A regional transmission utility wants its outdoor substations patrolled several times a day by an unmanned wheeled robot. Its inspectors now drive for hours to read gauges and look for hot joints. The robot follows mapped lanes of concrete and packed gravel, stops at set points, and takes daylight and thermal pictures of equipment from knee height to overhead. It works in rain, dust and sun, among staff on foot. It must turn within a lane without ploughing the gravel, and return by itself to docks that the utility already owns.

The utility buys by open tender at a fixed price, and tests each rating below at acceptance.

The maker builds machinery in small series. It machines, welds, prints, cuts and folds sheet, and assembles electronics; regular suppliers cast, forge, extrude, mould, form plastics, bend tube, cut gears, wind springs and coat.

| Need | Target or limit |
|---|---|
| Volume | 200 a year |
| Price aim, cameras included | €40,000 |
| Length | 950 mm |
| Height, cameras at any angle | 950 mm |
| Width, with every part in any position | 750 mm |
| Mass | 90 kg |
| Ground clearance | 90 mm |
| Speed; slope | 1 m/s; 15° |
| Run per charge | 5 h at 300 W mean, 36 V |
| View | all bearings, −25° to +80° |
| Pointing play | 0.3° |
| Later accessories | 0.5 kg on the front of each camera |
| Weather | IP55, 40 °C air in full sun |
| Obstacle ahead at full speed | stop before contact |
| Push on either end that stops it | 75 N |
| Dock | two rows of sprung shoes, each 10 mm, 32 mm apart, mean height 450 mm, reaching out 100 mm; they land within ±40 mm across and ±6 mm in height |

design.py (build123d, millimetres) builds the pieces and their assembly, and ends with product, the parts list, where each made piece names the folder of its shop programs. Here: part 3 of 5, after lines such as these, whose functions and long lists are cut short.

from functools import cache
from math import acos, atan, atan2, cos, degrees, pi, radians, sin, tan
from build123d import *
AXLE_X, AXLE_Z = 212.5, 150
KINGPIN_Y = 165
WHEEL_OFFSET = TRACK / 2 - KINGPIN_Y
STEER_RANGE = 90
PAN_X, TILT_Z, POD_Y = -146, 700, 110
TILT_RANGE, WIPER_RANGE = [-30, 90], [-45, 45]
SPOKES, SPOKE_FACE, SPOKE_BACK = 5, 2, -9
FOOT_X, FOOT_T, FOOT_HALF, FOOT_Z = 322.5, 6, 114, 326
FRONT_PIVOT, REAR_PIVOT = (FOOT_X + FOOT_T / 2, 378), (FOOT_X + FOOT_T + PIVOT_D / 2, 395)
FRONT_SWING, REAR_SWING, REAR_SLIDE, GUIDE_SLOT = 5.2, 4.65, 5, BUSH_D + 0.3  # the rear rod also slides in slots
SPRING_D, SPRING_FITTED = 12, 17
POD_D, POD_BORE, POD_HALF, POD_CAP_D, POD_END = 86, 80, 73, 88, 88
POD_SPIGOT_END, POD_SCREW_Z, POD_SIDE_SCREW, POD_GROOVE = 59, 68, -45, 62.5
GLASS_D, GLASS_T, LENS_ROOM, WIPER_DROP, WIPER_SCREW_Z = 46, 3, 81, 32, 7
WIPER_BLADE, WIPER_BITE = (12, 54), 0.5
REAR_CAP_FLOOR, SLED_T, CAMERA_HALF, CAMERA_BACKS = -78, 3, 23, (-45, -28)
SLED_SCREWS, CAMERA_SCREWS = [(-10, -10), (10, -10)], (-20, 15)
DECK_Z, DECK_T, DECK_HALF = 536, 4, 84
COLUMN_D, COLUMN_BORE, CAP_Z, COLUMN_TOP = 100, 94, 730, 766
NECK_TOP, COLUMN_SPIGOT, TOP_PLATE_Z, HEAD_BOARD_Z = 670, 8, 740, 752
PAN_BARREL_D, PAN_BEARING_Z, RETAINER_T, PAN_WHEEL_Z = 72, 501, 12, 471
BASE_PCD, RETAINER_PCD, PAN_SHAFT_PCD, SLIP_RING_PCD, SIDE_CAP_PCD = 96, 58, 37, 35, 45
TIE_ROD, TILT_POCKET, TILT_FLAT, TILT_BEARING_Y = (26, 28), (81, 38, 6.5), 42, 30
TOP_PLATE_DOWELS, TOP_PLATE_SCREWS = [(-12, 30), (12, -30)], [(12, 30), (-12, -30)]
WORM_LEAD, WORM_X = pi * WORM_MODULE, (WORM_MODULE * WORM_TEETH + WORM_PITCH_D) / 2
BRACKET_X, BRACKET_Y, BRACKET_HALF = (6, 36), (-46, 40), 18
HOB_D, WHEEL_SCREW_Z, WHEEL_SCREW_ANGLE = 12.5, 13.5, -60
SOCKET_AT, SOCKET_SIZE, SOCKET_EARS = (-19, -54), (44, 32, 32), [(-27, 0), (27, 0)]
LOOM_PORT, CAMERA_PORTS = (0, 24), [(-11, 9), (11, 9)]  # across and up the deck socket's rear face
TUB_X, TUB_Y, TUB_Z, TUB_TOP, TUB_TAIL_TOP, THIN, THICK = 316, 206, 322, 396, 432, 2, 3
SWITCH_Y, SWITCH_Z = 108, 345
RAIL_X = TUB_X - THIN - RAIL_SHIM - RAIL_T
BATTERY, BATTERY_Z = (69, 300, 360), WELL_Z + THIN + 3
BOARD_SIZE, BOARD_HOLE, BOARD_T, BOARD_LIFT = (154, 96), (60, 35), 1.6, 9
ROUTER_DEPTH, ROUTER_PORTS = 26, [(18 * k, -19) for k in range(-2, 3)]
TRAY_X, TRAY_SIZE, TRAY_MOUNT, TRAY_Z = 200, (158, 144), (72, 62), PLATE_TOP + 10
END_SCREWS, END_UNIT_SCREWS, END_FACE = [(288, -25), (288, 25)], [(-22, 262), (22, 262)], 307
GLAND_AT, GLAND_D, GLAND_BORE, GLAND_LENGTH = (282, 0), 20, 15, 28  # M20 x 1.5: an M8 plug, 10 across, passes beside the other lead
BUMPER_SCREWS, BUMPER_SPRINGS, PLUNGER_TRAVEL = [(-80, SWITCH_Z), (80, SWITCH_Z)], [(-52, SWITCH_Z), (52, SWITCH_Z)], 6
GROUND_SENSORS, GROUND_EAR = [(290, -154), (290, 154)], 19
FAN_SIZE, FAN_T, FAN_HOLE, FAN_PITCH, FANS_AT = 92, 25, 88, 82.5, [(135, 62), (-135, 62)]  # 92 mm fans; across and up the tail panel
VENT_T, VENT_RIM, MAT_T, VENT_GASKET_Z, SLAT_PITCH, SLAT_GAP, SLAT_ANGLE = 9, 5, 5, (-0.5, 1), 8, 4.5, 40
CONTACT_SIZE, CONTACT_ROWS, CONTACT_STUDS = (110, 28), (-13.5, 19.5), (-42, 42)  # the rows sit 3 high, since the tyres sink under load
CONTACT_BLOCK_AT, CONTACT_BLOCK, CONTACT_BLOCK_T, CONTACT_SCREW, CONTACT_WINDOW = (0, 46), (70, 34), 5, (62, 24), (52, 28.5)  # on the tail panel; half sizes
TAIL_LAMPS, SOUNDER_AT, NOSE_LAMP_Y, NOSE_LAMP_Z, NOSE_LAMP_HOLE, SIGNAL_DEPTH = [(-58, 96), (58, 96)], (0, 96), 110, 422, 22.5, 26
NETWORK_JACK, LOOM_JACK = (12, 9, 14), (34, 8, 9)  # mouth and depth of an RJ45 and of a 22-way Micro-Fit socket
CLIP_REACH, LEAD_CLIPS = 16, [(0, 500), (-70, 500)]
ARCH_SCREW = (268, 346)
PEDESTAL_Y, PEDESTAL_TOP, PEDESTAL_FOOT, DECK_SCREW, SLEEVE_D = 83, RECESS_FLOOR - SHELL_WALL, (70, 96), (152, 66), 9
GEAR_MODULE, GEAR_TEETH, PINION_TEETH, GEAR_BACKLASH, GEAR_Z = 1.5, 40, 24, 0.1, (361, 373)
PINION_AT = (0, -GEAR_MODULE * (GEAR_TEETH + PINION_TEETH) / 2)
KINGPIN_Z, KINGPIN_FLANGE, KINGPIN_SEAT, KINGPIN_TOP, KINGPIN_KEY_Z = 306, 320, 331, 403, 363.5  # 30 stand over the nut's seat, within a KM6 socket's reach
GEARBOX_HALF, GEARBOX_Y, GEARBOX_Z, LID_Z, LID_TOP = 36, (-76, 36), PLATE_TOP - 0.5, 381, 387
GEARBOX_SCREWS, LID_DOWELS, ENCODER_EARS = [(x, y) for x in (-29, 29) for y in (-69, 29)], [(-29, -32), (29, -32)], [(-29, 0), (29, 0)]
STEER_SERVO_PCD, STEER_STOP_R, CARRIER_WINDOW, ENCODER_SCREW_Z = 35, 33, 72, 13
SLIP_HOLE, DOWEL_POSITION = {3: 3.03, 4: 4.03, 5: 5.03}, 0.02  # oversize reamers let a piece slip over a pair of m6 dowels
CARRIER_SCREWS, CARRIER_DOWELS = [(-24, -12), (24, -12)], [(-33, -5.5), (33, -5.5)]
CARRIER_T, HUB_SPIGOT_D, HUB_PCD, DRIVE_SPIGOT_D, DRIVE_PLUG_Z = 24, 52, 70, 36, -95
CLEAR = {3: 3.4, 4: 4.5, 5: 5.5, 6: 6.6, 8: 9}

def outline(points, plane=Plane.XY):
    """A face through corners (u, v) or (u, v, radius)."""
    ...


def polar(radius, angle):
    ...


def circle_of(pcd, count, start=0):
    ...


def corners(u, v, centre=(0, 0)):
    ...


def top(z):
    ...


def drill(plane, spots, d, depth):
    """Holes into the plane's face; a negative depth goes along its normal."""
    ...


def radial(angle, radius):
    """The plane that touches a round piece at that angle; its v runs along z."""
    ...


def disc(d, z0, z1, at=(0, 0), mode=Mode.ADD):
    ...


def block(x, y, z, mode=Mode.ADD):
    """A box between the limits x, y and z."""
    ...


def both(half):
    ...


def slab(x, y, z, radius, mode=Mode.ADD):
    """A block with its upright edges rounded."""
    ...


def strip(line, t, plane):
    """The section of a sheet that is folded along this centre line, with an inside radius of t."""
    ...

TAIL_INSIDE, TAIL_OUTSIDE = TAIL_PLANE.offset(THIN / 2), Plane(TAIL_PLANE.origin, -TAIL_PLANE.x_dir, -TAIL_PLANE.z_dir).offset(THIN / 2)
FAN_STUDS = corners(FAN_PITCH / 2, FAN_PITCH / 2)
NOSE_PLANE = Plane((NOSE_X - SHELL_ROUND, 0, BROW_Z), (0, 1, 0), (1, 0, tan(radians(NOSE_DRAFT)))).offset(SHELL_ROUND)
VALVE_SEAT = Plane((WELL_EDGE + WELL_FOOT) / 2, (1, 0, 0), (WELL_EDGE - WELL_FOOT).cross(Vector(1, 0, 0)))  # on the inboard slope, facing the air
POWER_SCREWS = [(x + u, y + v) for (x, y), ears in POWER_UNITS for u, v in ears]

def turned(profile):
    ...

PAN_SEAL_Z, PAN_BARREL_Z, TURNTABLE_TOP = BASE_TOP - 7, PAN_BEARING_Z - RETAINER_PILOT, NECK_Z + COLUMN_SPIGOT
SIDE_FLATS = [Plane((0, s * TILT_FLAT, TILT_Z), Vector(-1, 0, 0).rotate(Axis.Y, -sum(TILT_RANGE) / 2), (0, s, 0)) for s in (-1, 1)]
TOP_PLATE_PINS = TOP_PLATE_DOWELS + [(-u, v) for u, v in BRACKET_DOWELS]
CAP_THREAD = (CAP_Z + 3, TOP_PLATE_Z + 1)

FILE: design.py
def wiper_arm():
    with BuildPart() as arm:
        disc(9, 2, 12)
        block(both(2), (0, 38), (9, 11))
        block(both(2), (30, 38), (4, 9))
        block(both(1), WIPER_BLADE, (3, 5))
        drill(top(12), [(0, 0)], 3.04, 10)
        drill(radial(-90, 4.5), [(0, WIPER_SCREW_Z)], 3, 4)
    return arm.part


def wiper_blade():
    with BuildPart() as blade:
        block(both(0.6), WIPER_BLADE, (-WIPER_BITE, 3))
    return blade.part


def threaded_fitting(m, length, head_d, head):
    return turned([(0, -length), (m / 2, -length), (m / 2, 0), (head_d / 2, 0), (head_d / 2, head, 1), (head_d / 2 - 2, head), (head_d / 2 - 2.5, head - 0.6), (0, head - 0.6)])


def bumper_switch():
    return turned([(0, -18), (6, -18), (6, 0), (4, 0), (4, 12), (2.03, 12), (2.03, -2), (3.1, -2), (3.1, -4 - PLUNGER_TRAVEL), (0, -4 - PLUNGER_TRAVEL)])


def switch_plunger():
    return turned([(0, -4), (3, -4), (3, -2), (2, -2), (2, FOOT_X - RAIL_X, 1), (0, FOOT_X - RAIL_X)])


def operator(head, depth):
    """A 22 mm panel device with that half section above the deck; its bezel squeezes a flat seal."""
    return turned([(0, -depth), (9.5, -depth), (9.5, -14), (11, -14), (11, 0.8), (head[0][0], 0.8), *head])


def warning_lamp():
    return operator([(14, 2.5), (12.5, 4), (10.5, 4), (9, 5), (0, 5)], SIGNAL_DEPTH)


def sounder():
    return operator([(14, 6, 1), (3, 6), (3, 3), (0, 3)], SIGNAL_DEPTH)


def main_switch():
    with BuildPart() as switch:
        add(operator([(14, 8, 1), (0, 8)], 36))
        slab(both(13), both(3.5), (8, 22), 3)
    return switch.part


def rubber_mount():
    return turned([(0, -8), (2, -8), (2, 0), (7.5, 0), (7.5, 10), (2, 10), (2, 4), (0, 4)])


def battery():
    with BuildPart() as pack:
        slab(both(BATTERY[0] / 2), both(BATTERY[1] / 2), (0, BATTERY[2]), 5)
        slab(both(18), (-72, -42), (BATTERY[2], BATTERY[2] + 16), 3)
        for s in (-1, 1):
            extrude(strip([(s * y, BATTERY[2] + z) for y, z in ((75, 0), (75, 26), (145, 26), (145, 0))], THICK, Plane.YZ), 10, both=True)
    return pack.part


def eared_case(size, ears, hole=CLEAR[4], fins=0, radius=3):
    """A unit's case, with a 3 mm lug at each screw."""
    length, width, height = size
    with BuildPart() as case:
        slab(both(length / 2), both(width / 2), (0, height), radius)
        for u, v in ears:
            x, y = ((0, u + 5 * u / abs(u)), (v - 5, v + 5)) if abs(u) > length / 2 else ((u - 5, u + 5), (0, v + 5 * v / abs(v)))
            slab(x, y, (0, 3), 3)
        drill(top(3), ears, hole, 3)
        if fins:
            with Locations((0, 0, height)), GridLocations(1, (width - 6) / fins, 1, fins):
                Box(length, (width - 6) / fins - 2.5, 12, mode=Mode.SUBTRACT)
    return case.part


def jacks(plane, spots, size):
    with Locations(plane), Locations(*spots):
        Box(*size, align=(Align.CENTER, Align.CENTER, Align.MAX), mode=Mode.SUBTRACT)


SOCKET_FACE = Plane.XZ.offset(SOCKET_SIZE[1] / 2)


def deck_socket():
    with BuildPart() as unit:
        add(eared_case(SOCKET_SIZE, SOCKET_EARS, CLEAR[3]))
        jacks(SOCKET_FACE, [LOOM_PORT], LOOM_JACK)
        jacks(SOCKET_FACE, CAMERA_PORTS, NETWORK_JACK)
    return unit.part


def router():
    with BuildPart() as unit:
        add(eared_case((108, 78, ROUTER_DEPTH), corners(*BOARD_HOLE), CLEAR[3]))
        jacks(top(ROUTER_DEPTH), ROUTER_PORTS, NETWORK_JACK)
        with BuildSketch(radial(90, 39)):
            with Locations((-44, 17), (44, 17)):
                Circle(4.5)
        extrude(amount=46)
    return unit.part


def scanner():
    """Hangs head down, so that it looks out between the bumper's rails."""
    with BuildPart() as unit:
        extrude(outline([(0, -30), (60, -30, 28), (60, 30, 28), (0, 30)], top(228)), 54)
        drill(Plane.YZ, END_UNIT_SCREWS, 4, -10)
    return unit.part


def ground_sensor():
    """Hangs under the floor; its window looks down at the ground ahead of a front tyre."""
    with BuildPart() as unit:
        extrude(outline([(-12, 0), (22, 0), (22, -2), (12, -12), (-12, -12)], Plane.XZ), 13, both=True)
        slab(both(6), both(GROUND_EAR + 5), (-4, 0), 4)
        disc(8, 0, 14)
        drill(top(0), [(0, y) for y in both(GROUND_EAR)], CLEAR[4], 4)
    return unit.part


def fan():
    with BuildPart() as unit:
        slab(both(FAN_SIZE / 2), both(FAN_SIZE / 2), (0, FAN_T), 4)
        drill(top(FAN_T), [(0, 0)], FAN_HOLE, FAN_T)
        drill(top(FAN_T), FAN_STUDS, CLEAR[4], FAN_T)
        disc(40, 2, FAN_T)
        with Locations((0, 0, FAN_T - 1.5)), PolarLocations(32, 4):
            Box(26, 3, 3)
        with Locations((0, 0, 11)), PolarLocations(29.5, 7):
            Box(25, 20, 1, rotation=(45, 0, 0))
    return unit.part


def vent_outline(size, inset=0):
    return [both(half + VENT_RIM - inset) for half in size["mat"]]


def vent_gasket(size):
    with BuildPart() as gasket:
        slab(*vent_outline(size), VENT_GASKET_Z, 5)
        slab(*vent_outline(size, 3), VENT_GASKET_Z, 2, Mode.SUBTRACT)
    return gasket.part


def filter_mat(size):
    with BuildPart() as mat:
        slab(*vent_outline(size, VENT_RIM), (0, MAT_T), size["round"])
    return mat.part

def body_vent(size):
    """Its slats shed water, and a filter mat lies behind them."""
    with BuildPart() as vent:
        slab(*vent_outline(size), (0, VENT_T), 5)
        add([vent_gasket(size), filter_mat(size)], mode=Mode.SUBTRACT)
        with BuildSketch(top(MAT_T)):
            with GridLocations(1, SLAT_PITCH, 1, size["slots"]):
                Rectangle(size["slot"], SLAT_GAP / cos(radians(SLAT_ANGLE)))
        extrude(amount=VENT_T, dir=(0, *polar(1, 90 - SLAT_ANGLE)), mode=Mode.SUBTRACT)
        drill(top(VENT_T), corners(*size["screw"]), CLEAR[4], VENT_T)
    return vent.part


def scanner_hood():
    return turned([(0, 194), (23, 194, 4), (27, 228), (0, 228)])


# ---------------------------------------------------------------- places

UP, DOWN, FLIP = [0, 0, 1], [0, 0, -1], Rot(180, 0, 0)
CORNERS = {"front left": (1, 1), "front right": (1, -1), "rear left": (-1, 1), "rear right": (-1, -1)}
ENDS = FRONT, REAR = [Location(), Rot(0, 0, 180)]
KINGPINS = [Pos(e * AXLE_X, s * KINGPIN_Y) * Rot(0, 0, 90 - 90 * s) for e, s in CORNERS.values()]
PINIONS = [k * Pos(*PINION_AT) * Rot(0, 0, 180 / PINION_TEETH) for k in KINGPINS]
AXLES = [k * Pos(0, 0, AXLE_Z) * Location(radial(90, 0)) for k in KINGPINS]
WHEELS = [a * Pos(0, 0, WHEEL_OFFSET) for a in AXLES]
TRAYS = [e * Pos(TRAY_X, 0, TRAY_Z + THICK) for e in ENDS]
END_FACES = [e * Location(Plane.YZ) for e in ENDS]  # u across, v up, z outward from the robot's middle
COLUMN = Pos(PAN_X, 0, 0)
WORM_SETS = PAN_SET, TILT_SET = [Pos(PAN_X, 0, PAN_WHEEL_Z) * Rot(0, 0, -90), Location(Plane((PAN_X, 0, TILT_Z), (-1, 0, 0), (0, 1, 0)))]
WORMS = [w * Pos(WORM_X, 0, 0) * Location(radial(90, 0)) for w in WORM_SETS]
TILT_AXIS = TILT_SET * Rot(0, 0, 180)
WORM_WHEELS = [Pos(PAN_X, 0, PAN_WHEEL_Z), TILT_AXIS]
BOSSES = [TILT_AXIS * FLIP, TILT_AXIS]
SIDES = [COLUMN * Location(flat) for flat in SIDE_FLATS]
PODS = [Location(Plane((PAN_X, y, TILT_Z), (0, 1, 0), (1, 0, 0))) for y in both(POD_Y)]
POD_TUBES = [PODS[0], PODS[1] * Rot(0, 180, 0)]
SHIELD_LIFT = 4
PIVOTS = [e * Pos(x, 0, z) * Location(radial(90, 0)) for e, (x, z) in zip(ENDS, (FRONT_PIVOT, REAR_PIVOT))]
TAIL, NOSE = Location(TAIL_OUTSIDE), Location(NOSE_PLANE)
FANS = [Location(TAIL_INSIDE) * Pos(*spot) for spot in FANS_AT]
INLETS, OUTLET = [f * Pos(0, 0, -THIN) * FLIP for f in FANS], Pos(TRAY_X, 0, TUB_Z) * FLIP
DOCK = TAIL * Pos(*CONTACT_BLOCK_AT)
CONTACTS = [DOCK * Pos(0, v, CONTACT_BLOCK_T) for v in CONTACT_ROWS]
ARCH_CLIPS = [Location(Plane((ARCH_SCREW[0], s * (TUB_Y - THIN), ARCH_SCREW[1]), (1, 0, 0), (0, -s, 0))) for s in (-1, 1)]
PEDESTAL_CLIPS = [Location(Plane((-AXLE_X - u, THICK - PEDESTAL_Y, z), (1, 0, 0), (0, 1, 0))) for u, z in LEAD_CLIPS]
LUGS = [c * FLIP for c in CONTACTS]
DECK_SOCKET = PAN_SET * Pos(*SOCKET_AT, -BRACKET_HALF)


def at(places, z=0, spots=((0, 0),), turn=Location()):
    """One location for each spot at height z in each of the places."""
    return [place * Pos(u, v, z) * turn for place in (places if isinstance(places, list) else [places]) for u, v in spots]


SWITCHES = at(END_FACES, RAIL_X, [(y, SWITCH_Z) for y in both(SWITCH_Y)])


def on(places, plane):
    return [place * Location(plane) for place in places]


def bows(b):
    return [Pos(0, 0, (b["low"] + b["high"]) / 2) * turn for turn in (Location(), FLIP)]


# ---------------------------------------------------------------- pieces

BLUE, BLACK, DARK, RED = "#12519c paint", "black paint", "#2b2b2d paint", "#b3261e rubber"
BAR, SHEET, STAINLESS = "aluminium 6061-T6", "aluminium 5052-H32", "stainless steel 304"
MADE = [
    ("ASA", BLUE, ["Shell"]),
    ("ASA", "black plastic", ["Shell ledge"]),
    (SHEET, BLUE, ["Tail panel"]),
    (SHEET, BLACK, ["Lower body", "Well half", "End bracket"]),
    (SHEET, DARK, ["Deck"]),
    (SHEET, "aluminium", ["Driver plate", "Battery clamp", "Computer tray", "Power tray", "Pedestal side", "Slip ring plate", "Top plate", "Rail shim"]),
    ("aluminium 6063-T6", "aluminium", ["Side beam", "Cross brace"]),
    (BAR, "aluminium", ["Axle plate", "End rail", "Steering housing", "Steering lid", "Deck sleeve", "Nose sleeve", "Pan retainer", "Worm bracket", "Worm sleeve", "Outer spacer"]),
    (BAR, "black anodised aluminium", ["Carrier", "Hub housing", "Pivot block", "Guide block"]),
    (BAR, "polished aluminium", ["Pan housing", "Turntable", "Neck", "Tilt housing", "Column cap", "Side cap", "Pod boss", "Pod tube", "Front cap", "Rear cap"]),
    ("aluminium A356", "aluminium", ["Rim"]),
    (STAINLESS, "stainless steel", ["Front foot", "Rear foot", "Front stay", "Rear stay", "Front bow", "Rear bow", "Rear post", "Scanner guard", "Pivot rod", "Front spring", "Rear spring",
                                    "Camera sled"]),
    (STAINLESS, "polished stainless steel", ["Right shield", "Left shield"]),
    ("stainless steel 303", "stainless steel", ["Pan shaft", "Tilt shaft", "Bearing spacer"]),
    ("alloy steel 42CrMo4", "blackened steel", ["Kingpin", "Hub"]),  # black zinc
    ("alloy steel 42CrMo4", "steel", ["Steering gear", "Steering pinion"]),
    ("PA12", "grey plastic", ["Gear cup"]),
    ("copper", "nickel", ["Charging contact"]),
    ("phenolic laminate", "black plastic", ["Contact block"]),
    ("acetal (POM)", "grey plastic", ["Hub cap"]),
    ("rubber EPDM", "black rubber", ["Battery mat", "Front pad", "Rear pad"]),
    ("foam", "black foam", ["Deck gasket", "Nose pad", "Clamp pad"]),
    ("FR4", "green plastic", ["Control board", "Head board"]),
]
# Screws are A2-70. Every screw, locknut and threaded fitting is set in medium thread locker, which seals it too.
# Bearing seats (k5 shafts under pressed rings, else h6 in H7) and m6 dowels are drawn at their nominal size
STANDARD = {
    "ISO4762 M3x6": ["Slip ring screw", "Socket screw", "Board screw"],
    "ISO4762 M3x8": ["Router screw", "Encoder screw", "Sled screw", "Camera screw", "Top plate screw"],
    "ISO4762 M3x10": ["Head servo screw", "Side cap screw"],
    "ISO4762 M3x12": ["Read head screw"],
    "ISO4762 M4x8": ["Clamp screw", "Driver screw", "Tray screw", "Computer screw", "Unit screw"],
    "ISO4762 M4x10": ["Hanger screw"], "ISO4762 M4x12": ["End unit screw", "Turntable screw", "Steering servo screw"],
    "ISO4762 M4x16": ["Retainer screw"], "ISO4762 M4x45": ["Bracket screw"],
    "ISO4762 M5x16": ["Drive screw"], "ISO4762 M5x30": ["Pivot screw"], "ISO4762 M5x40": ["Guide screw"], "ISO4762 M5x60": ["Gearbox screw"],
    "ISO4762 M6x12": ["Base screw"], "ISO4762 M6x16": ["Wheel screw"], "ISO4762 M6x20": ["Hub screw"], "ISO4762 M8x20": ["Carrier screw"],
    "ISO7380 M3x8": ["Pod screw"], "ISO7380 M3x12": ["Shield screw"], "ISO7380 M4x8": ["Clip screw"], "ISO7380 M4x12": ["Contact screw"],
    "ISO7380 M4x16": ["Ground sensor screw", "Vent screw"], "ISO4032 M4": ["Fan nut"], "ISO7380 M5x8": ["Tail screw"],
    "ISO7380 M5x12": ["Floor screw", "Pedestal screw"], "ISO7380 M5x16": ["End screw", "Well screw"], "ISO7380 M5x20": ["Nose screw", "Deck screw"],
    "ISO4026 M3x3": ["Wiper screw"], "ISO4026 M3x4": ["Encoder hub screw"], "ISO4026 M3x6": ["Worm wheel screw"],
    "ISO4026 M4x5": ["Pinion screw"], "ISO4026 M5x10": ["Boss screw"], "ROD M5x195": ["Tie rod"], "ISO4032 M5": ["Tie nut", "Stud nut"], "CLINCH M5": ["Tail nut", "Nose nut", "Deck nut"],
    "ISO2338 3x8": ["Top plate dowel", "Neck dowel"], "ISO2338 4x12": ["Lid dowel"], "ISO2338 5x20": ["Carrier dowel"], "NYLON M5": ["Deck washer"],
    "CLINCH M3": ["Router nut"], "CLINCH M4": ["Driver nut", "Clamp nut", "Computer nut", "Unit nut", "Vent nut", "Contact nut"], "STANDOFF M3x12": ["Board standoff"],
    "BEARING 6004": ["Hub bearing inner", "Hub bearing outer"], "BEARING 6804": ["Tilt bearing inner", "Tilt bearing outer"], "BEARING 625": ["Worm bearing inner", "Worm bearing outer"],
    "ORING 91x1.5": ["Column seal"], "ORING 77x1.5": ["Pod seal"], "ORING 110x2": ["Base seal"], "ORING 35x1.5": ["Side cap seal"], "ORING 20x1.5": ["Boss seal"],
    "STUD M4x35": ["Fan stud"], "STUD M5x16": ["Contact stud"],
}


def thread(male, d, pitch, z0, z1, spots=((0, 0),), plane=Plane.XY):
    return [{"male": male, "d": d, "pitch": pitch, "from": list(plane.from_local_coords((u, v, z0))), "to": list(plane.from_local_coords((u, v, z1)))} for u, v in spots]


def unit(name, finish, grams, threads=None, **more):
    return {"bought": name, "finish": finish, "grams": grams, **({"threads": threads} if threads else {}), **more}


def pieces():
    drive = "brushless gear motor 36 V 200 W, 30:1 planetary reducer, spring-applied brake with latching hand release and its NC monitoring switch, and encoder, IP65"
    steer = "brushless servo gearmotor 36 V 80 W, 50:1 planetary reducer, spring-applied brake 0.32 N m and encoder"
    worm_set = "matched worm gear set, module 0.7, 60:1, 0.03 backlash, greased"
    servo = "DC servo gearmotor 22 mm 24 V 20 W, 6.6:1, with encoder"
    encoder, lidar = "hollow-shaft absolute encoder 22 bore, 14 bit, 5 V", "planar laser scanner 24 V 4 W with a protective-field contact, IP67"
    angular, capsule = "angular-contact ball bearing 7006 30 x 55 x 13", "capsule slip ring 22 mm, three ways 5 A, three for signals and eight for two Ethernet links"
    wiper = "sealed wiper gear motor 24 V 1 W, with an angle sensor on its output and end stops at 47 degrees"
    switch = "sealed plunger limit switch M8 with return spring, opens at 1 of its 6 mm, 24 V 1 A"
    tape = "self-adhesive closed-cell EPDM foam tape"
    camera_threads = thread(False, 3, 0.5, 0, -6, [(0, v) for v in CAMERA_SCREWS], radial(-90, CAMERA_HALF))
    panel_thread = thread(True, 22, 1, 0, -14)
    made = {name: {"folder": name.lower().replace(" ", "_"), "material": material, "finish": finish} for material, finish, names in MADE for name in names}
    made["Tilt housing"]["threads"] = thread(True, COLUMN_BORE, 1, CAP_Z + 2, TOP_PLATE_Z)
    made["Turntable"]["threads"] = (thread(False, 5, 0.8, TURNTABLE_TOP, TURNTABLE_TOP - 12, corners(*TIE_ROD))
                                    + thread(False, 4, 0.7, TURNTABLE_TOP, TURNTABLE_TOP - 9, circle_of(PAN_SHAFT_PCD, 4)))
    made["Column cap"]["threads"] = thread(False, COLUMN_BORE, 1, *CAP_THREAD)
    standard = {name: {"bought": size} | ({"finish": "stainless steel"} if name.endswith("screw") else {}) for size, names in STANDARD.items() for name in names}
    return made | standard | {
        "Tyre": unit("tubeless pneumatic tyre 300 x 90, 190 bead", "black rubber", 1100, material="rubber NR"),
        "Drive reducer": unit(drive, "blackened steel", 600, thread(False, 5, 0.8, -CARRIER_T, -CARRIER_T - 8, circle_of(HUB_PCD, 4, 45))),
        "Drive motor": unit(drive, BLACK, 820),
        "Drive brake": unit(drive, DARK, 390),
        "Drive shaft": unit(drive, "steel", 360),
        "Steering servo": unit(steer, DARK, 800, thread(False, 4, 0.7, 0, 8, circle_of(STEER_SERVO_PCD, 4, 45))),
        "Steering servo shaft": unit(steer, "steel", 30),
        "Steering encoder": unit(encoder, "black plastic", 45),
        "Steering encoder hub": unit(encoder, "aluminium", 17, thread(False, 3, 0.5, 0, -4, [(0, ENCODER_SCREW_Z)], radial(90, 15))),
        "Kingpin bearing inner": unit(angular, "steel", 42),
        "Kingpin bearing outer": unit(angular, "steel", 74),
        "Bumper screw": unit("shoulder screw ISO 7379 8 x 16, M6, A2", "stainless steel", 13, thread(True, 6, 1, -16, -27)),
        "Pivot bush": unit("flanged polymer plain bearing 8 x 10 x 10", "grey plastic", 0.6, material="PA6"),
        "Worm": unit(f"hardened and ground worm shaft of a {worm_set}", "steel", 18),
        "Worm wheel": unit(f"throated CuSn12 wheel of a {worm_set}", "bronze", 125, thread(False, 3, 0.5, 0, -6, [(0, WHEEL_SCREW_Z)], radial(WHEEL_SCREW_ANGLE, 16)), material="phosphor bronze"),
        "Tilt shim": unit("bearing shim ring 27 x 32 x 1", "steel", 1.8),
        "Tilt wave washer": unit("wave spring washer for a 32 bearing, five waves, 0.3 thick, 60 N at 1 high", "steel", 0.5, material="spring steel", flexible=True),
        "Grommet": unit("slit cable grommet for an 11 hole", "black rubber", 0.4, material="rubber EPDM"),
        "Steering stop pin": unit("hardened dowel pin ISO 8734 5 x 20", "steel", 3),
        "Tilt stop pin": unit("hardened stainless dowel pin ISO 8734 3 x 10", "stainless steel", 0.6),
        "Worm shim": unit("shim ring DIN 988 10 x 16 x 0.5", "steel", 0.5),  # picked in steps of 0.05 until the worm has no end play
        "Rotor hose": unit("silicone hose 7.5 x 12.5, 16 long", "white rubber", 1.5, material="silicone"),
        "Rivet nut": unit("small-head knurled blind rivet nut M5 for a 7 hole", "zinc steel", 1.6, thread(False, 5, 0.8, -4.5, -12)),
        "Tyre valve": unit("angled clamp-in tubeless valve with cap, for an 8.3 hole in a wall of 3 to 7", "black anodised aluminium", 10, thread(True, 8, 1, 6, -3)),
        "Valve seal": unit("valve sealing ring 8 x 12 x 1.5", "black rubber", 0.1, material="rubber EPDM"),
        "Valve nut": unit("valve nut M8 x 1", "aluminium", 0.6, thread(False, 8, 1, 0, 4)),
        "Charge diode": unit("ideal-diode module 60 V 20 A", DARK, 25),
        "Rim seal": unit(f"{tape} 12 x 8", "black foam", 20, material="foam"),
        "Well seal": unit("bead of neutral-cure silicone sealant", "black rubber", 20, material="silicone"),
        "Tail seal": unit(f"{tape} 12 x 6, 800 long", "black foam", 7, material="foam"),
        "Corner seal": unit(f"{tape} 22 x 6", "black foam", 0.5, material="foam"),
        "Kingpin grommet": unit("slit sealing grommet for a 16 bore and an 8 cable", "black rubber", 2, material="rubber EPDM"),
        "Inlet vent": unit("louvred filter vent 114 x 104, IP55", "black plastic", 40),
        "Outlet vent": unit("louvred filter vent 124 x 144, IP55", "black plastic", 65),
        "Inlet mat": unit("G3 filter mat 104 x 94 x 5", "grey felt", 2, material="felt"),
        "Outlet mat": unit("G3 filter mat 114 x 134 x 5", "grey felt", 3, material="felt"),
        "Inlet gasket": unit("self-adhesive closed-cell EPDM foam gasket 104 x 104 x 1.5", "black foam", 0.3, material="foam"),
        "Outlet gasket": unit("self-adhesive closed-cell EPDM foam gasket 124 x 144 x 1.5", "black foam", 0.3, material="foam"),
        "Fan": unit("fan 92 x 92 x 25, 24 V 5 W, 130 m3/h free, 105 Pa shut off, with thermostat, IP68", "black plastic", 150),
        "Cable gland": unit("cable gland M20 x 1.5, bore 15", "black plastic", 12, thread(True, GLAND_D, 1.5, 0, -10)),
        "Gland insert": unit("slit sealing insert for an M20 gland, holes 4 and 5", "black rubber", 2, material="rubber EPDM"),
        "Warning lamp": unit("sealed amber LED signal lamp 22 mm, 24 V 1 W", "#d9861c plastic", 18, panel_thread),
        "Sounder": unit("sealed piezo sounder 22 mm, 24 V 0.5 W, 90 dB at 1 m", "black plastic", 16, panel_thread),
        "Stud washer": unit("conical spring washer DIN 6796 for M5, A2", "stainless steel", 0.7),  # drawn flat, as tightened
        "Lead clip": unit("nylon cable clip for a 15 bundle, with M4 insert", "black plastic", 3, thread(False, 4, 0.7, 0, 7)),
        "Terminal lug": unit("right-angle crimp ring terminal M5, 2.5 mm2", "nickel", 2),
        "Ground sensor": unit("8 x 8 zone time-of-flight ranger 24 V 0.5 W, 60 degree field, with sealing plug stem, IP67", "black plastic", 20),
        "Deck socket": unit("junction box with a keyed 22-way 5 A socket and two RJ45 sockets", "black plastic", 45),
        "Key": unit("parallel key DIN 6885 A 6 x 6 x 12", "steel", 3),
        "Worm wheel key": unit("low parallel key DIN 6885-3 A 6 x 4 x 12", "steel", 2),
        "Kingpin nut": unit("bearing locknut KM6 M30 x 1.5", "steel", 43, thread(False, 30, 1.5, 0, 7)),
        "Hub nut": unit("bearing locknut KM4 M20 x 1", "steel", 19, thread(False, 20, 1, 0, 6)),
        "Kingpin seal": unit("radial lip seal 35 x 47 x 7", "black rubber", 10, material="rubber NBR"),
        "Hub seal": unit("radial lip seal 25 x 35 x 7", "black rubber", 6, material="rubber NBR"),
        "Hub plug": unit("push-in rubber sealing plug for a 17 bore", "black rubber", 3, material="rubber EPDM"),
        "Tilt seal": unit("radial lip seal 20 x 28 x 4", "black rubber", 3, material="rubber NBR"),
        "Battery": unit("lithium-ion battery pack 36 V 50 Ah (100 NMC cells 21700) with BMS protection, thermistor, CAN gauge, 100 A terminal fuse and isolating relay",
                        "#3a4048 paint", 10500),
        "Servo driver": unit("two-channel brushless servo driver 36 V, 20 A peak, 1000 uF, CAN, with 24 V logic supply, safe-torque-off input and two brake outputs", DARK, 240),
        "Computer": unit("fanless computer 24 V 25 W", "aluminium", 1100),
        "Router": unit("wireless bridge with five-port switch and two antennas 24 V 6 W", "grey plastic", 320),
        "Converter": unit("DC converter 36 V to 24 V 200 W", "aluminium", 280),
        "Contactor": unit("sealed DC contactor 100 A with an NC mirror contact and a 0 V stud, coil 24 V 3 W", "black plastic", 190),
        "Fuse block": unit("fuse block 58 V with 80 A, 20 A, 10 A and two 2 A fuses and a 0 V bar", "black plastic", 90),
        "Inertial unit": unit("inertial measuring unit 5 V 0.5 W", "#c8641e paint", 45),
        "Tray mount": unit("anti-vibration mount 15 x 10, M4 stud and insert", "black rubber", 6, thread(True, 4, 0.7, 0, -8) + thread(False, 4, 0.7, 10, 4)),
        "Loom grommet": unit("push-in open grommet for a 22 hole in 3 mm sheet, bore 17", "black rubber", 2, material="rubber EPDM"),
        "Shield spacer": unit("nylon spacer 6 x 3.2 x 4", "black plastic", 0.1, material="PA6"),
        "Ultrasonic sensor": unit("ultrasonic ranger M18 x 1, 24 V 0.5 W", "black plastic", 35, thread(True, 18, 1, 0, -36)),
        "Bumper switch": unit(switch, "stainless steel", 16, thread(True, 8, 1.25, 0, 12)),
        "Switch plunger": unit(switch, "stainless steel", 2),
        "Scanner": unit(lidar, "#55585c paint", 200, thread(False, 4, 0.7, 0, 10, END_UNIT_SCREWS, Plane.YZ)),
        "Scanner hood": unit(lidar, "black plastic", 50),
        "Stop button": unit("emergency stop button 22 mm, two NC contacts 24 V 3 A", "#8e1b18 plastic", 55, panel_thread),
        "Main switch": unit("rotary main switch 22 mm, 48 V 10 A", "black plastic", 45, panel_thread),
        "Push button": unit("sealed push button 22 mm with status light ring, 24 V", "stainless steel", 30, panel_thread),
        "Panel seal": unit("flat sealing ring 22 x 25 x 1", "black rubber", 0.1, material="rubber EPDM"),
        "Panel nut": unit("panel ring nut M22 x 1", "black plastic", 3, thread(False, 22, 1, 0, 6)),
        "Head servo": unit(servo, DARK, 140),
        "Head servo shaft": unit(servo, "steel", 2),
        "Coupling": unit("Oldham coupling 12 x 17 with D-bores 4 and 5", "aluminium", 5),
        "Encoder ring": unit("magnetic encoder ring 32 x 44 x 5", "blackened steel", 22),
        "Read head": unit("absolute magnetic encoder read head 5 V", "black plastic", 6),
        "Slip ring": unit(capsule, "black plastic", 35),
        "Slip ring rotor": unit(capsule, "black plastic", 8),
        "Zoom camera": unit("1080p 30x zoom network camera block 24 V 5 W", "black plastic", 300, camera_threads),
        "Thermal camera": unit("thermal imager 640 x 480 with autofocus lens 24 V 3 W", DARK, 260, camera_threads),
        "Glass window": unit("coated glass window 46 x 3", "clear", 12, material="glass"),
        "Germanium window": unit("coated germanium window 46 x 3", "#23252b clear", 27),
        "Wiper servo": unit(wiper, "stainless steel", 28, thread(True, 8, 1.25, 0, POD_END - POD_SPIGOT_END)),
        "Wiper shaft": unit(wiper, "stainless steel", 3),
        "Wiper arm": unit("camera wiper arm with 42 mm blade", "stainless steel", 6, thread(False, 3, 0.5, 0, -3, [(0, WIPER_SCREW_Z)], radial(-90, 4.5))),
        "Wiper blade": unit("camera wiper arm with 42 mm blade", "black rubber", 0.3, material="rubber EPDM"),
        "Lamp": unit("sealed LED spot lamp M8, 24 V 2 W", "white plastic", 12, thread(True, 8, 1.25, 0, POD_SPIGOT_END - POD_END)),
        "Breather": unit("membrane breather M8", "stainless steel", 4, thread(True, 8, 1.25, 0, -8)),
        "Microphone": unit("sealed microphone M8", "stainless steel", 6, thread(True, 8, 1.25, 0, -14)),
    }


# ---------------------------------------------------------------- bodies, joins and joints

def one(k, *names):
    """Copy k of each piece."""
    return [f"{name}-{k}" for name in names]


def lot(name, size, k=1):
    """The k-th set of so many copies."""
    return [f"{name}-{n}" for n in range((k - 1) * size + 1, k * size + 1)]


def bodies():
    moving = {"chassis": []}
    for k, corner in enumerate(CORNERS, 1):
        moving[f"{corner} carrier"] = [
            *one(k, "Kingpin", "Kingpin grommet", "Steering stop pin", "Key", "Steering gear", "Kingpin nut", "Steering encoder hub", "Encoder hub screw"),
            *one(k, "Carrier", "Hub housing", "Outer spacer", "Hub seal", "Drive reducer", "Drive motor", "Drive brake"),
            *lot("Kingpin bearing inner", 2, k), *lot("Carrier dowel", 2, k), *lot("Carrier screw", 2, k), *lot("Hub screw", 4, k), *lot("Hub bearing outer", 2, k), *lot("Drive screw", 4, k)]
        moving[f"{corner} wheel"] = [*one(k, "Hub", "Hub plug", "Hub nut", "Bearing spacer", "Drive shaft", "Rim", "Tyre", "Tyre valve", "Valve seal", "Valve nut", "Hub cap"),
                                     *lot("Hub bearing inner", 2, k), *lot("Wheel screw", SPOKES, k)]
        moving[f"{corner} pinion"] = one(k, "Steering pinion", "Pinion screw", "Steering servo shaft")
    moving["column"] = [
        *one(1, "Pan shaft", "Turntable", "Worm wheel", "Encoder ring", "Slip ring rotor", "Neck", "Tilt housing", "Top plate", "Head board", "Column cap"),
        *one(5, "Hub nut", "Bearing spacer"), "Bearing spacer-7", "Rotor hose-1", *lot("Side cap seal", 2),
        *one(1, "Worm wheel key", "Worm wheel screw", "Tilt shim", "Tilt wave washer"), *lot("Neck dowel", 2), *lot("Top plate dowel", 4), *lot("Top plate screw", 2),
        *one(2, "Worm bracket", "Read head", "Worm shim", "Worm sleeve", "Head servo"), *lot("Hub bearing inner", 2, 5), *lot("Turntable screw", 4),
        *lot("Read head screw", 2, 2), *lot("Worm bearing outer", 2, 2), *lot("Head servo screw", 2, 2), *lot("Column seal", 3), *lot("Tie rod", 4), *lot("Tie nut", 4), *lot("Hanger screw", 2),
        *lot("Board standoff", 7)[4:], *lot("Board screw", 7)[4:], *lot("Tilt bearing outer", 2), *lot("Side cap", 2), *lot("Tilt seal", 2), *lot("Side cap screw", 8)]
    moving["pods"] = [
        *one(1, "Tilt shaft", "Glass window", "Germanium window", "Zoom camera", "Thermal camera", "Wiper servo", "Lamp", "Breather", "Microphone", "Right shield", "Left shield"),
        *one(2, "Worm wheel", "Worm wheel key", "Worm wheel screw", "Encoder ring"), "Bearing spacer-6", *lot("Grommet", 3),
        *[c for name in ("Tilt bearing inner", "Pod boss", "Tilt stop pin", "Boss seal", "Boss screw", "Pod tube", "Front cap", "Rear cap", "Camera sled") for c in lot(name, 2)],
        *[c for name in ("Pod seal", "Pod screw", "Shield spacer", "Shield screw", "Sled screw", "Camera screw") for c in lot(name, 4)]]
    for k, axis in enumerate(("pan", "tilt"), 1):
        moving[f"{axis} worm"] = [*one(k, "Worm", "Coupling", "Head servo shaft"), *lot("Worm bearing inner", 2, k)]
    for k, end in enumerate(("Front", "Rear"), 1):
        moving[f"{end.lower()} bumper"] = [f"{end} foot-1", f"Pivot rod-{k}", *lot(f"{end} stay", 2), *lot(f"{end} bow", 2)]
    moving["front bumper"] += lot("Scanner guard", 2)
    moving["rear bumper"] += lot("Rear post", 4) + lot("Pivot bush", 2, 2)
    moving |= {f"plunger {k}": [f"Switch plunger-{k}"] for k in range(1, 5)}
    return moving | {"wiper": one(1, "Wiper shaft", "Wiper arm", "Wiper blade", "Wiper screw")}


def joins():
    def joined(how, copies, to):
        return [[copy, to, how] for copy in copies]

    # The folded corners of lower body and well are welded shut too, and frame, rail shims, contacts, their block and the tail panel's lap are bedded in sealant
    found = [["Well half-1", "Well half-2", "weld"], *joined("weld", lot("Scanner guard", 2), "Front foot-1"),
             ["Clamp pad-1", "Battery clamp-1", "glue"], ["Battery mat-1", "Well half-1", "glue"], *joined("glue", ["Deck gasket-1", "Shell ledge-1", "Tail seal-1"], "Shell-1"),
             ["Rim seal-1", "Shell ledge-1", "glue"], *joined("glue", lot("Well half", 2), "Well seal-1"), *joined("glue", [*lot("Nose pad", 2), "Well seal-1"], "Lower body-1"),
             *joined("glue", lot("Corner seal", 2), "Tail panel-1"), ["Glass window-1", "Front cap-1", "glue"], ["Germanium window-1", "Front cap-2", "glue"],
             *joined("press", ["Slip ring rotor-1", "Pan shaft-1"], "Rotor hose-1"), ["Grommet-1", "Tilt shaft-1", "press"], ["Grommet-6", "Slip ring plate-1", "press"],
             *joined("press", lot("Nose nut", 2), "Lower body-1"), *joined("press", lot("Tail nut", 2), "Tail panel-1"), *joined("press", lot("Router nut", 4), "Driver plate-1"),
             *joined("press", lot("Computer nut", 4), "Computer tray-1"), *joined("press", lot("Unit nut", len(POWER_SCREWS)), "Power tray-1"),
             *joined("press", lot("Board standoff", 4), "Driver plate-2"), *joined("press", lot("Board standoff", 7)[4:], "Top plate-1"),
             *joined("press", lot("Vent nut", 4), "Lower body-1"), *joined("glue", one(1, "Front pad", "Rear pad"), "Lower body-1"), ["Gear cup-1", "Slip ring plate-1", "glue"],
             *joined("press", lot("Contact nut", 4), "Tail panel-1"), ["Outlet gasket-1", "Outlet vent-1", "glue"], ["Gland insert-1", "Cable gland-1", "press"],
             *joined("press", lot("Top plate dowel", 2) + ["Neck dowel-2"], "Tilt housing-1"), *joined("press", lot("Top plate dowel", 2, 2), "Worm bracket-2"),
             ["Neck dowel-1", "Turntable-1", "press"], ["Hub seal-5", "Pan housing-1", "press"], *joined("press", lot("Hub bearing inner", 2, 5), "Pan shaft-1")]
    for k, end in enumerate(("Front", "Rear"), 1):  # all welds are TIG
        found += [*joined("weld", [*lot("Side beam", 2), f"End rail-{k}"], f"Axle plate-{k}"), *joined("weld", lot("Side beam", 2), f"Cross brace-{k}"),
                  *joined("weld", lot(f"{end} stay", 2), f"{end} foot-1"), *joined("weld", [f"{end} stay-2", f"{end} bow-2"], f"{end} bow-1"), [f"{end} stay-1", f"{end} bow-2", "weld"],
                  [f"Pivot rod-{k}", f"{end} foot-1", "weld"], *joined("weld", lot("Rear post", 2, k), f"Rear bow-{k}")]
    for k in (1, 2):
        found += [*joined("press", lot("Deck nut", 3, k), f"Pedestal side-{k}"), *joined("crimp", lot("Rivet nut", 4, k), f"Cross brace-{k}"),
                  *joined("press", lot("Driver nut", 4, k) + lot("Clamp nut", 2, k), f"Driver plate-{k}"), *joined("snap", lot("Loom grommet", 4, k), f"Driver plate-{k}"),
                  [*one(k, "Encoder ring", "Worm wheel"), "glue"], *joined("press", lot("Worm bearing inner", 2, k), f"Worm-{k}"), [f"Grommet-{k + 1}", f"Pod tube-{k}", "press"],
                  [*one(k, "Tilt seal", "Side cap"), "press"], [*one(k, "Pod boss", "Pod tube"), "weld"], [*one(k, "Tilt stop pin", "Pod boss"), "press"],
                  [f"Grommet-{k + 3}", "End bracket-1", "press"], [*one(k, "Inlet gasket", "Inlet vent"), "glue"], [*one(k, "Pivot bush", "Pivot block"), "press"],
                  *joined("press", lot("Contact stud", 3, k), f"Charging contact-{k}"), *joined("press", lot("Fan stud", 4, k) + lot("Vent nut", 4, k + 1), "Tail panel-1")]
    for k in range(1, 5):
        found += [[f"Kingpin seal-{k}", f"Axle plate-{(k + 1) // 2}", "press"], *joined("press", lot("Lid dowel", 2, k), f"Steering housing-{k}"),
                  *joined("press", one(k, "Steering stop pin", "Kingpin grommet"), f"Kingpin-{k}"), *joined("press", lot("Carrier dowel", 2, k), f"Carrier-{k}"),
                  [*one(k, "Hub seal", "Hub housing"), "press"], *joined("press", lot("Hub bearing inner", 2, k), f"Hub-{k}"), [*one(k, "Hub cap", "Rim"), "snap"],
                  [*one(k, "Hub plug", "Hub"), "press"],
                  [*one(k, "Tyre", "Rim"), "press"]]  # levered over the flange by way of the well, and seated by its air
    return found


def way(place, axis=(0, 0, 1)):
    """A direction of that place, in the robot's frame."""
    return [round(v, 6) for v in (place * Pos(*axis)).position - place.position]


def hinge(name, parent, child, place, travel=None):
    return {"name": name, "type": "hinge", "on": parent, "moves": child, "at": list(place.position), "axis": way(place), **({"range": list(travel)} if travel else {})}


def slide(name, place, travel):
    """A body of that name that is pushed into the chassis."""
    return hinge(name, "chassis", name, place, (-travel, 0)) | {"type": "slide"}


def stops():
    found = [{"joint": f"plunger {k}", "at": end, "between": one(k, "Switch plunger", "Bumper switch")} for k in range(1, 5) for end in (-PLUNGER_TRAVEL, 0)]
    ends = [("front bumper", 0, "Front foot-1", "Bumper screw-2"), ("front bumper", FRONT_SWING, "Front foot-1", "Front pad-1"),
            ("rear bumper.turn", 0, "Rear foot-1", "Bumper screw-4"), ("rear bumper.turn", REAR_SWING, "Rear foot-1", "Rear pad-1"),
            ("rear bumper.slide", 0, "Rear foot-1", "Bumper screw-4"), ("rear bumper.slide", -REAR_SLIDE, "Rear foot-1", "Rear pad-1")]
    return found + [{"joint": joint, "at": end, "between": pair} for joint, end, *pair in ends]


def springs():
    return [{"copy": f"{end} spring-{k}", "from": ["chassis", list((tip * Pos(0, 0, -SPRING_FITTED)).position)], "to": [f"{end.lower()} bumper", list(tip.position)]}
            for end, face in zip(("Front", "Rear"), END_FACES) for k, tip in enumerate(at(face, FOOT_X, BUMPER_SPRINGS), 1)]


def tolerances():
    """The dowel holes of each piece are reamed in one clamping."""
    holes = {"Steering housing": (top(LID_Z), LID_DOWELS), "Steering lid": (top(LID_TOP), LID_DOWELS),
             "Carrier": (radial(90, KINGPIN_Z - AXLE_Z), CARRIER_DOWELS), "Kingpin": (top(KINGPIN_FLANGE), CARRIER_DOWELS),
             "Tilt housing": (top(TOP_PLATE_Z), TOP_PLATE_DOWELS), "Worm bracket": (radial(90, BRACKET_Y[1]), TOP_PLATE_PINS[2:]), "Top plate": (top(THICK), TOP_PLATE_PINS)}
    return {name: {"general": "ISO 2768-mK", "features": [{"at": list(face.from_local_coords((u, v, -2))), "size": "H7", "position": DOWEL_POSITION} for u, v in spots]}
            for name, (face, spots) in holes.items()}


def joints():
    found = []
    for corner, kingpin, wheel, pinion in zip(CORNERS, at(KINGPINS, KINGPIN_SEAT + 13), WHEELS, at(PINIONS, LID_TOP)):
        found += [hinge(f"{corner} steer", "chassis", f"{corner} carrier", kingpin, both(STEER_RANGE)),
                  hinge(f"{corner} drive", f"{corner} carrier", f"{corner} wheel", wheel),
                  hinge(f"{corner} servo", "chassis", f"{corner} pinion", pinion)]
    return found + [hinge("pan", "chassis", "column", COLUMN * Pos(0, 0, DECK_Z)), hinge("tilt", "column", "pods", BOSSES[0], TILT_RANGE),
                    hinge("pan servo", "chassis", "pan worm", WORMS[0]), hinge("tilt servo", "column", "tilt worm", WORMS[1]),
                    hinge("wipe", "pods", "wiper", PODS[0] * Pos(0, -WIPER_DROP, POD_END), WIPER_RANGE),
                    hinge("front bumper", "chassis", "front bumper", PIVOTS[0], (0, FRONT_SWING)),
                    hinge("rear bumper", "chassis", "rear bumper", PIVOTS[1])
                    | {"type": "turn-slide", "axis": way(END_FACES[1]), "about": way(PIVOTS[1]), "range": {"slide": [-REAR_SLIDE, 0], "turn": [0, REAR_SWING]}},
                    *[slide(f"plunger {k}", place, PLUNGER_TRAVEL) for k, place in enumerate(SWITCHES, 1)]]


# ---------------------------------------------------------------- order of assembly

def put(copies, side=None, travel=40):
    step = {"put": [copies] if isinstance(copies, str) else copies}
    return step | {"from": side, "travel": travel} if side else step


def group(name, *steps):
    return {"group": name, "steps": list(steps)}


def built(name, side, travel, *steps):
    """A group that is built aside, and the step that brings it in."""
    return [group(name, *steps), put(f"@{name}", side, travel)]


def rings(name, k):
    return one(k, f"{name} bearing inner", f"{name} bearing outer")


def carrier_steps(k):
    out, back = way(AXLES[k - 1]), way(AXLES[k - 1], DOWN)
    return built(
        f"carrier {k}", DOWN, 120, put(f"Carrier-{k}"), put(one(k, "Drive reducer", "Drive motor", "Drive brake", "Drive shaft"), back, 50), put(lot("Drive screw", 4, k), out),
        *built(f"hub {k}", out, 40, put(f"Hub housing-{k}"), put(f"Hub seal-{k}", out), put(rings("Hub", 2 * k), back, 60), put(one(k, "Bearing spacer", "Outer spacer"), back),
               put(rings("Hub", 2 * k - 1), back), put(f"Hub-{k}", out, 70), put(f"Hub nut-{k}", back)),
        put(lot("Hub screw", 4, k), out), put(f"Hub plug-{k}", out), put(lot("Carrier dowel", 2, k), UP),
        *built(f"kingpin {k}", UP, 40, put(f"Kingpin-{k}"), put(f"Kingpin grommet-{k}", DOWN)), put([*lot("Carrier screw", 2, k), f"Steering stop pin-{k}"], UP))


def steering_steps():
    """The key goes in above the bearings, and the housing comes down over both."""
    steps = [put(lot("Kingpin seal", 4), UP)]
    for k in range(1, 5):
        steps += [*carrier_steps(k), put(rings("Kingpin", 2 * k - 1), UP, 90), put(rings("Kingpin", 2 * k), UP, 90), put(f"Key-{k}", way(KINGPINS[k - 1], (1, 0, 0)), 10)]
    steps += [put(lot(name, size), UP, 90) for name, size in (("Steering housing", 4), ("Lid dowel", 8), ("Steering gear", 4), ("Kingpin nut", 4))]
    for k in range(1, 5):
        steps += built(f"steering lid {k}", UP, 60, put(f"Steering lid-{k}"), put(one(k, "Steering servo", "Steering servo shaft"), UP), put(lot("Steering servo screw", 4, k), DOWN),
                       put(f"Steering pinion-{k}", DOWN), put(f"Pinion screw-{k}", way(PINIONS[k - 1], (-1, 0, 0))))
    steps += [put(lot("Gearbox screw", 16), UP, 80), *[put(one(k, "Steering encoder", "Steering encoder hub"), UP, 20) for k in range(1, 5)]]
    return steps + [put(lot("Encoder screw", 8), UP), *[put(f"Encoder hub screw-{k}", way(axle), 8) for k, axle in enumerate(AXLES, 1)]]


def worm_steps(k):
    back, aside = way(WORMS[k - 1], DOWN), way(WORM_SETS[k - 1], (-1, 0, 0))
    return [put(f"Worm bracket-{k}"), put(f"Worm shim-{k}", back, 80),
            *built(f"worm {k}", back, 80, put(f"Worm-{k}"), put(rings("Worm", 2 * k - 1), way(WORMS[k - 1])), put(rings("Worm", 2 * k), back), put(f"Coupling-{k}", back)),
            put(f"Worm sleeve-{k}", back), put(one(k, "Head servo", "Head servo shaft"), back), put(lot("Head servo screw", 2, k), back),
            put(f"Read head-{k}", aside), put(lot("Read head screw", 2, k), aside)]


def worm_wheel_steps(k):
    return [put(f"Worm wheel-{k}"), put(f"Encoder ring-{k}", way(WORM_WHEELS[k - 1]))]


def pod_steps(k, shield, camera_copy, window, front_fitting, rear_fitting):
    """The tube goes on open, and its lead is drawn through the shaft; camera and front cap's lead are plugged behind the tube before the rear cap goes home."""
    ahead, behind, inward = [1, 0, 0], [-1, 0, 0], way(BOSSES[k - 1], DOWN)
    return [*built(f"pod {k}", way(BOSSES[k - 1]), 40, put(f"Pod tube-{k}"), put(f"Pod boss-{k}", inward), put([f"Tilt stop pin-{k}", f"Grommet-{k + 1}"], inward),
                   put(f"Boss seal-{k}", inward)),
            put(f"Boss screw-{k}", ahead),
            *built(f"front cap {k}", ahead, 70, put(f"Front cap-{k}"), put(f"Pod seal-{2 * k}", behind), put(window, ahead), front_fitting),
            *built(f"rear cap {k}", behind, 180, put(f"Rear cap-{k}"), put(f"Pod seal-{2 * k - 1}", ahead), put(rear_fitting, behind), put(f"Camera sled-{k}", ahead),
                   put(lot("Sled screw", 2, k), ahead), put(camera_copy, UP), put(lot("Camera screw", 2, k), DOWN)),
            put(lot("Pod screw", 2, k), way(POD_TUBES[k - 1], (*polar(1, POD_SIDE_SCREW), 0))), put(lot("Shield spacer", 2, k), UP), put(shield, UP, 60),
            put(lot("Shield screw", 2, k), UP)]


def wheel_screw_step(k):
    return put(f"Worm wheel screw-{k}", way(WORM_WHEELS[k - 1], (*polar(1, WHEEL_SCREW_ANGLE), 0)))


def tilt_steps():
    steps = [put("Tilt housing-1"), put(lot("Top plate dowel", 2), UP), put("Neck dowel-2", DOWN),
             *built("tilt drive", UP, 180, *worm_steps(2), put(lot("Top plate dowel", 2, 2), UP),
                    *built("top plate", UP, 40, put("Top plate-1"), put(lot("Board standoff", 7)[4:], DOWN)), put(lot("Hanger screw", 2), UP)),
             put(lot("Top plate screw", 2), UP), group("tilt wheel", *worm_wheel_steps(2)), {"put": ["@tilt wheel"], "path": [[17, 0, 0], [0, 0, -160]]},
             *built("tilt shaft", [0, -1, 0], 130, put("Tilt shaft-1"), put(["Worm wheel key-2", "Grommet-1"], [1, 0, 0])), put("Bearing spacer-6", [0, 1, 0], 70)]
    for k, (side, washer) in enumerate(zip(SIDES, ("Tilt shim-1", "Tilt wave washer-1")), 1):
        steps += [put(rings("Tilt", k), way(side), 50), put([washer, f"Side cap seal-{k}"], way(side)),
                  *built(f"side cap {k}", way(side), 50, put(f"Side cap-{k}"), put(f"Tilt seal-{k}", way(side, DOWN))),
                  put(lot("Side cap screw", 4, k), way(side))]
    return steps + [wheel_screw_step(2), put("Column seal-2", DOWN, 100), put("Column seal-3", UP)]

def head_steps():
    """The head board comes last: it is plugged in the hand, and its leads' slack goes back down the column."""
    return [put("Pan housing-1"), put("Hub seal-5", UP), put(rings("Hub", 10), DOWN, 60), put(one(5, "Bearing spacer", "Outer spacer"), DOWN), put(rings("Hub", 9), DOWN),
            put("Base seal-1", DOWN, 60), put("Deck-1", DOWN, 60), put(lot("Base screw", 4), DOWN), put("Pan retainer-1", DOWN), put(lot("Retainer screw", 4), DOWN),
            *built("turntable", UP, 110, put("Turntable-1"), put("Pan shaft-1", UP, 130), put([*lot("Turntable screw", 4), "Neck dowel-1"], UP), put("Column seal-1", UP)),
            put("Bearing spacer-7", DOWN, 50), put("Worm wheel key-1", [1, 0, 0]), *built("pan wheel", DOWN, 40, *worm_wheel_steps(1)), put(["Hub nut-5", "Rotor hose-1"], DOWN),
            wheel_screw_step(1), *built("pan drive", [0, -1, 0], 50, *worm_steps(1)),
            *built("slip ring plate", DOWN, 50, put("Slip ring plate-1"), put([*one(1, "Gear cup", "Deck socket"), "Grommet-6"], UP), put(lot("Socket screw", 2), UP)),
            put(lot("Bracket screw", 2), DOWN, 60), put(one(1, "Slip ring", "Slip ring rotor"), DOWN), put(lot("Slip ring screw", 3), DOWN),
            put(lot("Tie rod", 4), UP), put("Neck-1", UP, 210), *built("tilt housing", UP, 190, *tilt_steps()), put(lot("Tie nut", 4), UP),
            *pod_steps(1, "Right shield-1", "Zoom camera-1", "Glass window-1", put(one(1, "Wiper servo", "Wiper shaft"), [-1, 0, 0], 60), "Breather-1"),
            put(one(1, "Wiper arm", "Wiper blade"), [1, 0, 0]), put("Wiper screw-1", DOWN, 8),
            *pod_steps(2, "Left shield-1", "Thermal camera-1", "Germanium window-1", put("Lamp-1", [1, 0, 0]), "Microphone-1"),
            put("Head board-1", UP), put(lot("Board screw", 7)[4:], UP), put("Column cap-1", UP),
            put(lot("Panel seal", 4), UP), put(["Stop button-1", "Main switch-1", *lot("Push button", 2)], UP, 60), put(lot("Panel nut", 4), DOWN)]


def bumper_steps(k, end):
    out = way(END_FACES[k - 1])
    guards = [put(lot("Scanner guard", 2), out, 10)] if end == "Front" else []
    steps = [put(f"{end} foot-1"), put(f"Pivot rod-{k}", UP if end == "Front" else out), *guards, put(lot(f"{end} stay", 2), out)]
    for n, side in enumerate((way(PIVOTS[k - 1]), way(PIVOTS[k - 1], DOWN)), 1):
        below, lug = [out[0] / 2, 0, -1], 2 * k - 2 + n
        steps += built(f"rear bow {n}", below, 40, put(f"Rear bow-{n}"), put(lot("Rear post", 2, n), out)) if end == "Rear" else [put(f"Front bow-{n}", below)]
        steps += ([put(f"Pivot bush-{lug}", side, 20), put(f"Guide block-{n}", side, 20)] if end == "Rear"
                  else built(f"pivot block {n}", side, 20, put(f"Pivot block-{n}"), put(f"Pivot bush-{lug}", [-v for v in side])))
    return [put(lot("Ultrasonic sensor", 2, k), out, 50), put([f"{end} pad-1", *lot(f"{end} spring", 2)], out),
            *built(f"{end} bumper", out, 90, *steps), put(lot("Guide screw" if end == "Rear" else "Pivot screw", 4) + lot("Bumper screw", 2, k), out)]


def vent_steps(name, k, place):
    return built(f"{name} vent {k}", way(place), 20, put(f"{name} vent-{k}"), put(one(k, f"{name} gasket", f"{name} mat"), way(place, DOWN)))


def signal_steps(copies, first, place):
    """Lamps and sounder go in like the deck's buttons; their seals and nuts are counted on from first."""
    seals, nuts = ([f"{name}-{first + n}" for n in range(len(copies))] for name in ("Panel seal", "Panel nut"))
    return [put(seals, way(place)), put(copies, way(place)), put(nuts, way(place, DOWN))]


def tail_steps():
    out, inward = way(TAIL), way(TAIL, DOWN)
    steps = [put("Tail panel-1"), put(lot("Tail nut", 2), [-1, 0, 0], 10), put(lot("Contact nut", 4) + lot("Vent nut", 12)[4:], inward, 10), put(lot("Fan stud", 8), out, 40),
             put(lot("Corner seal", 2), [1, 0, 0])]
    contacts = []
    for k, inlet in enumerate(INLETS, 1):
        steps += [{"put": [f"Fan-{k}"], "path": [way(TAIL, (0, 0, -33.5)), way(TAIL, (0, 130, 0))]}, put(lot("Fan nut", 4, k), inward, 8.5),
                  *vent_steps("Inlet", k, inlet), put(lot("Vent screw", 4, k + 1), out)]
        (washer, *washers), (nut, *nuts) = lot("Stud washer", 3, k), lot("Stud nut", 3, k)
        contacts += [*built(f"contact {k}", out, 20, put(f"Charging contact-{k}"), put(lot("Contact stud", 3, k), out), put(f"Terminal lug-{k}", inward), put(washer, inward), put(nut, inward)),
                     put(washers, inward), put(nuts, inward)]
    return [*steps, *built("charging contacts", out, 20, put("Contact block-1"), *contacts), put(lot("Contact screw", 4), out),
            *signal_steps([*lot("Warning lamp", 2), "Sounder-1"], 5, TAIL)]


def driver_plate_steps(k, small_nut):
    inward = way(END_FACES[k - 1], DOWN)
    return [put(f"Driver plate-{k}"), put(lot("Clamp nut", 2, k), DOWN, 10), put(lot("Driver nut", 4, k) + lot(small_nut, 4) + lot("Loom grommet", 4, k), inward)]


def order():
    ahead, behind = outward = [way(face) for face in END_FACES]
    steps = [put(lot("Axle plate", 2)), put(lot("Side beam", 2), UP), put(lot("Cross brace", 2), UP), put(lot("End rail", 2), UP), put(lot("Rivet nut", 8), UP),
             *built("lower body", DOWN, 130, put("Lower body-1"), put(lot("Nose nut", 2), behind), put(lot("Vent nut", 4), UP), put(lot("Nose pad", 2), ahead)),
             put(lot("Floor screw", 10), DOWN), put(lot("Rail shim", 2), UP, 110),
             *built("tail panel", behind, 40, *tail_steps()), put(lot("Tail screw", 2), ahead),
             put(["Cable gland-1", *lot("Ground sensor", 2)], DOWN, 20), put("Gland insert-1", DOWN, 20), *vent_steps("Outlet", 1, OUTLET),
             put(lot("Vent screw", 4) + lot("Ground sensor screw", 4), DOWN),
             *[step for k, clip in enumerate(ARCH_CLIPS, 1) for step in (put(f"Lead clip-{k}", UP, 70), put(f"Clip screw-{k}", way(clip, DOWN)))],
             *steering_steps(),
             *built("battery well", UP, 280, put("Well half-1"), put("Well half-2", behind), put("Battery mat-1", UP, 260)),
             *built("front drivers", UP, 140, *driver_plate_steps(1, "Router nut"), put([*lot("Servo driver", 2), "Router-1"], ahead), put(lot("Driver screw", 4) + lot("Router screw", 4), ahead)),
             *built("rear drivers", UP, 140, *driver_plate_steps(2, "Board standoff"), put([*lot("Servo driver", 2, 2), "Control board-1"], behind),
                    put(lot("Driver screw", 4, 2) + lot("Board screw", 4), behind)),
             put(lot("Well screw", 8), UP), {"put": ["Well seal-1"], "in_place": "poured"},  # from a cartridge
             put(lot("Tray mount", 8), UP),
             *built("computer tray", UP, 150, put("Computer tray-1"), put(lot("Computer nut", 4), DOWN)),
             *built("power tray", UP, 150, put("Power tray-1"), put(lot("Unit nut", len(POWER_SCREWS)), DOWN)), put(lot("Tray screw", 8), UP),
             put(one(1, "Computer", "Converter", "Contactor", "Fuse block", "Inertial unit", "Charge diode"), UP, 150), put(lot("Computer screw", 4) + lot("Unit screw", len(POWER_SCREWS)), UP)]
    for k in (1, 2):
        clips = [put(lot("Lead clip", 2, 2), [0, 1, 0]), put(lot("Clip screw", 2, 2), [0, -1, 0])] if k == 2 else []
        steps += built(f"pedestal {k}", UP, 170, put(f"Pedestal side-{k}"), put(lot("Deck nut", 3, k), DOWN, 10), *clips)
    steps += [put(lot("Pedestal screw", 4), UP),
              *[{"put": one(k, "Bumper switch", "Switch plunger"), "path": [way(place, (0, 0, -20)), [0, 0, 200]]} for k, place in enumerate(SWITCHES, 1)],
              *built("scanner", DOWN, 40, put("End bracket-1"), put(["Grommet-4", "Grommet-5"], behind), put(one(1, "Scanner", "Scanner hood"), ahead), put(lot("End unit screw", 2), behind)),
              put(lot("End screw", 2), DOWN, 30), *bumper_steps(1, "Front"), *bumper_steps(2, "Rear")]
    for k, wheel in enumerate(WHEELS, 1):
        seat = wheel * Location(VALVE_SEAT)
        steps += [*built(f"wheel {k}", way(wheel), 100, put(f"Rim-{k}"), *built(f"valve {k}", way(seat, DOWN), 13, put(f"Tyre valve-{k}"), put(f"Valve seal-{k}", way(seat))),
                         put(f"Valve nut-{k}", way(seat)), put(f"Tyre-{k}", way(wheel), 110)),
                  put(lot("Wheel screw", SPOKES, k), way(wheel)), put(f"Hub cap-{k}", way(wheel))]
    return steps + [put("Battery-1", UP, 400), *built("battery clamp", UP, 40, put("Battery clamp-1"), put("Clamp pad-1", DOWN)), put(lot("Clamp screw", 4), UP),
                    *built("shell", UP, 300, put("Shell-1"), *signal_steps(lot("Warning lamp", 2, 2), 8, NOSE),
                           put("Tail seal-1", behind, 100), put("Shell ledge-1", DOWN, 150), put("Rim seal-1", DOWN, 150)),
                    put(lot("Nose sleeve", 2), ahead), put(lot("Nose screw", 2), ahead), put("Deck gasket-1", UP), put(lot("Deck sleeve", 6), UP),
                    *built("head", UP, 150, *head_steps()), put(lot("Deck washer", 6), UP), put(lot("Deck screw", 6), UP)]


# ---------------------------------------------------------------- harness

def cable(d, *route, finish="black rubber"):
    """A cable round the route's corners, with bends of over three diameters; a body's name holds for the points after it."""
    points, body = [], "chassis"
    for item in route:
        if isinstance(item, str):
            body = item
        else:
            points.append((body, Vector(item)))
    ways = [(b - a).normalized() for (_, a), (_, b) in zip(points, points[1:])]
    through = [(*points[0], ways[0])]
    for (body, corner), u, v in zip(points[1:], ways, ways[1:]):
        reach = 3.15 * d * tan(radians(u.get_angle(v) / 2))
        through += [(body, corner - u * reach, u), (body, corner + v * reach, v)] if reach > 0.01 else [(body, corner, u)]
    return {"d": d, "finish": finish, "through": [[body, list(point), list(heading)] for body, point, heading in [*through, (*points[-1], ways[-1])]]}
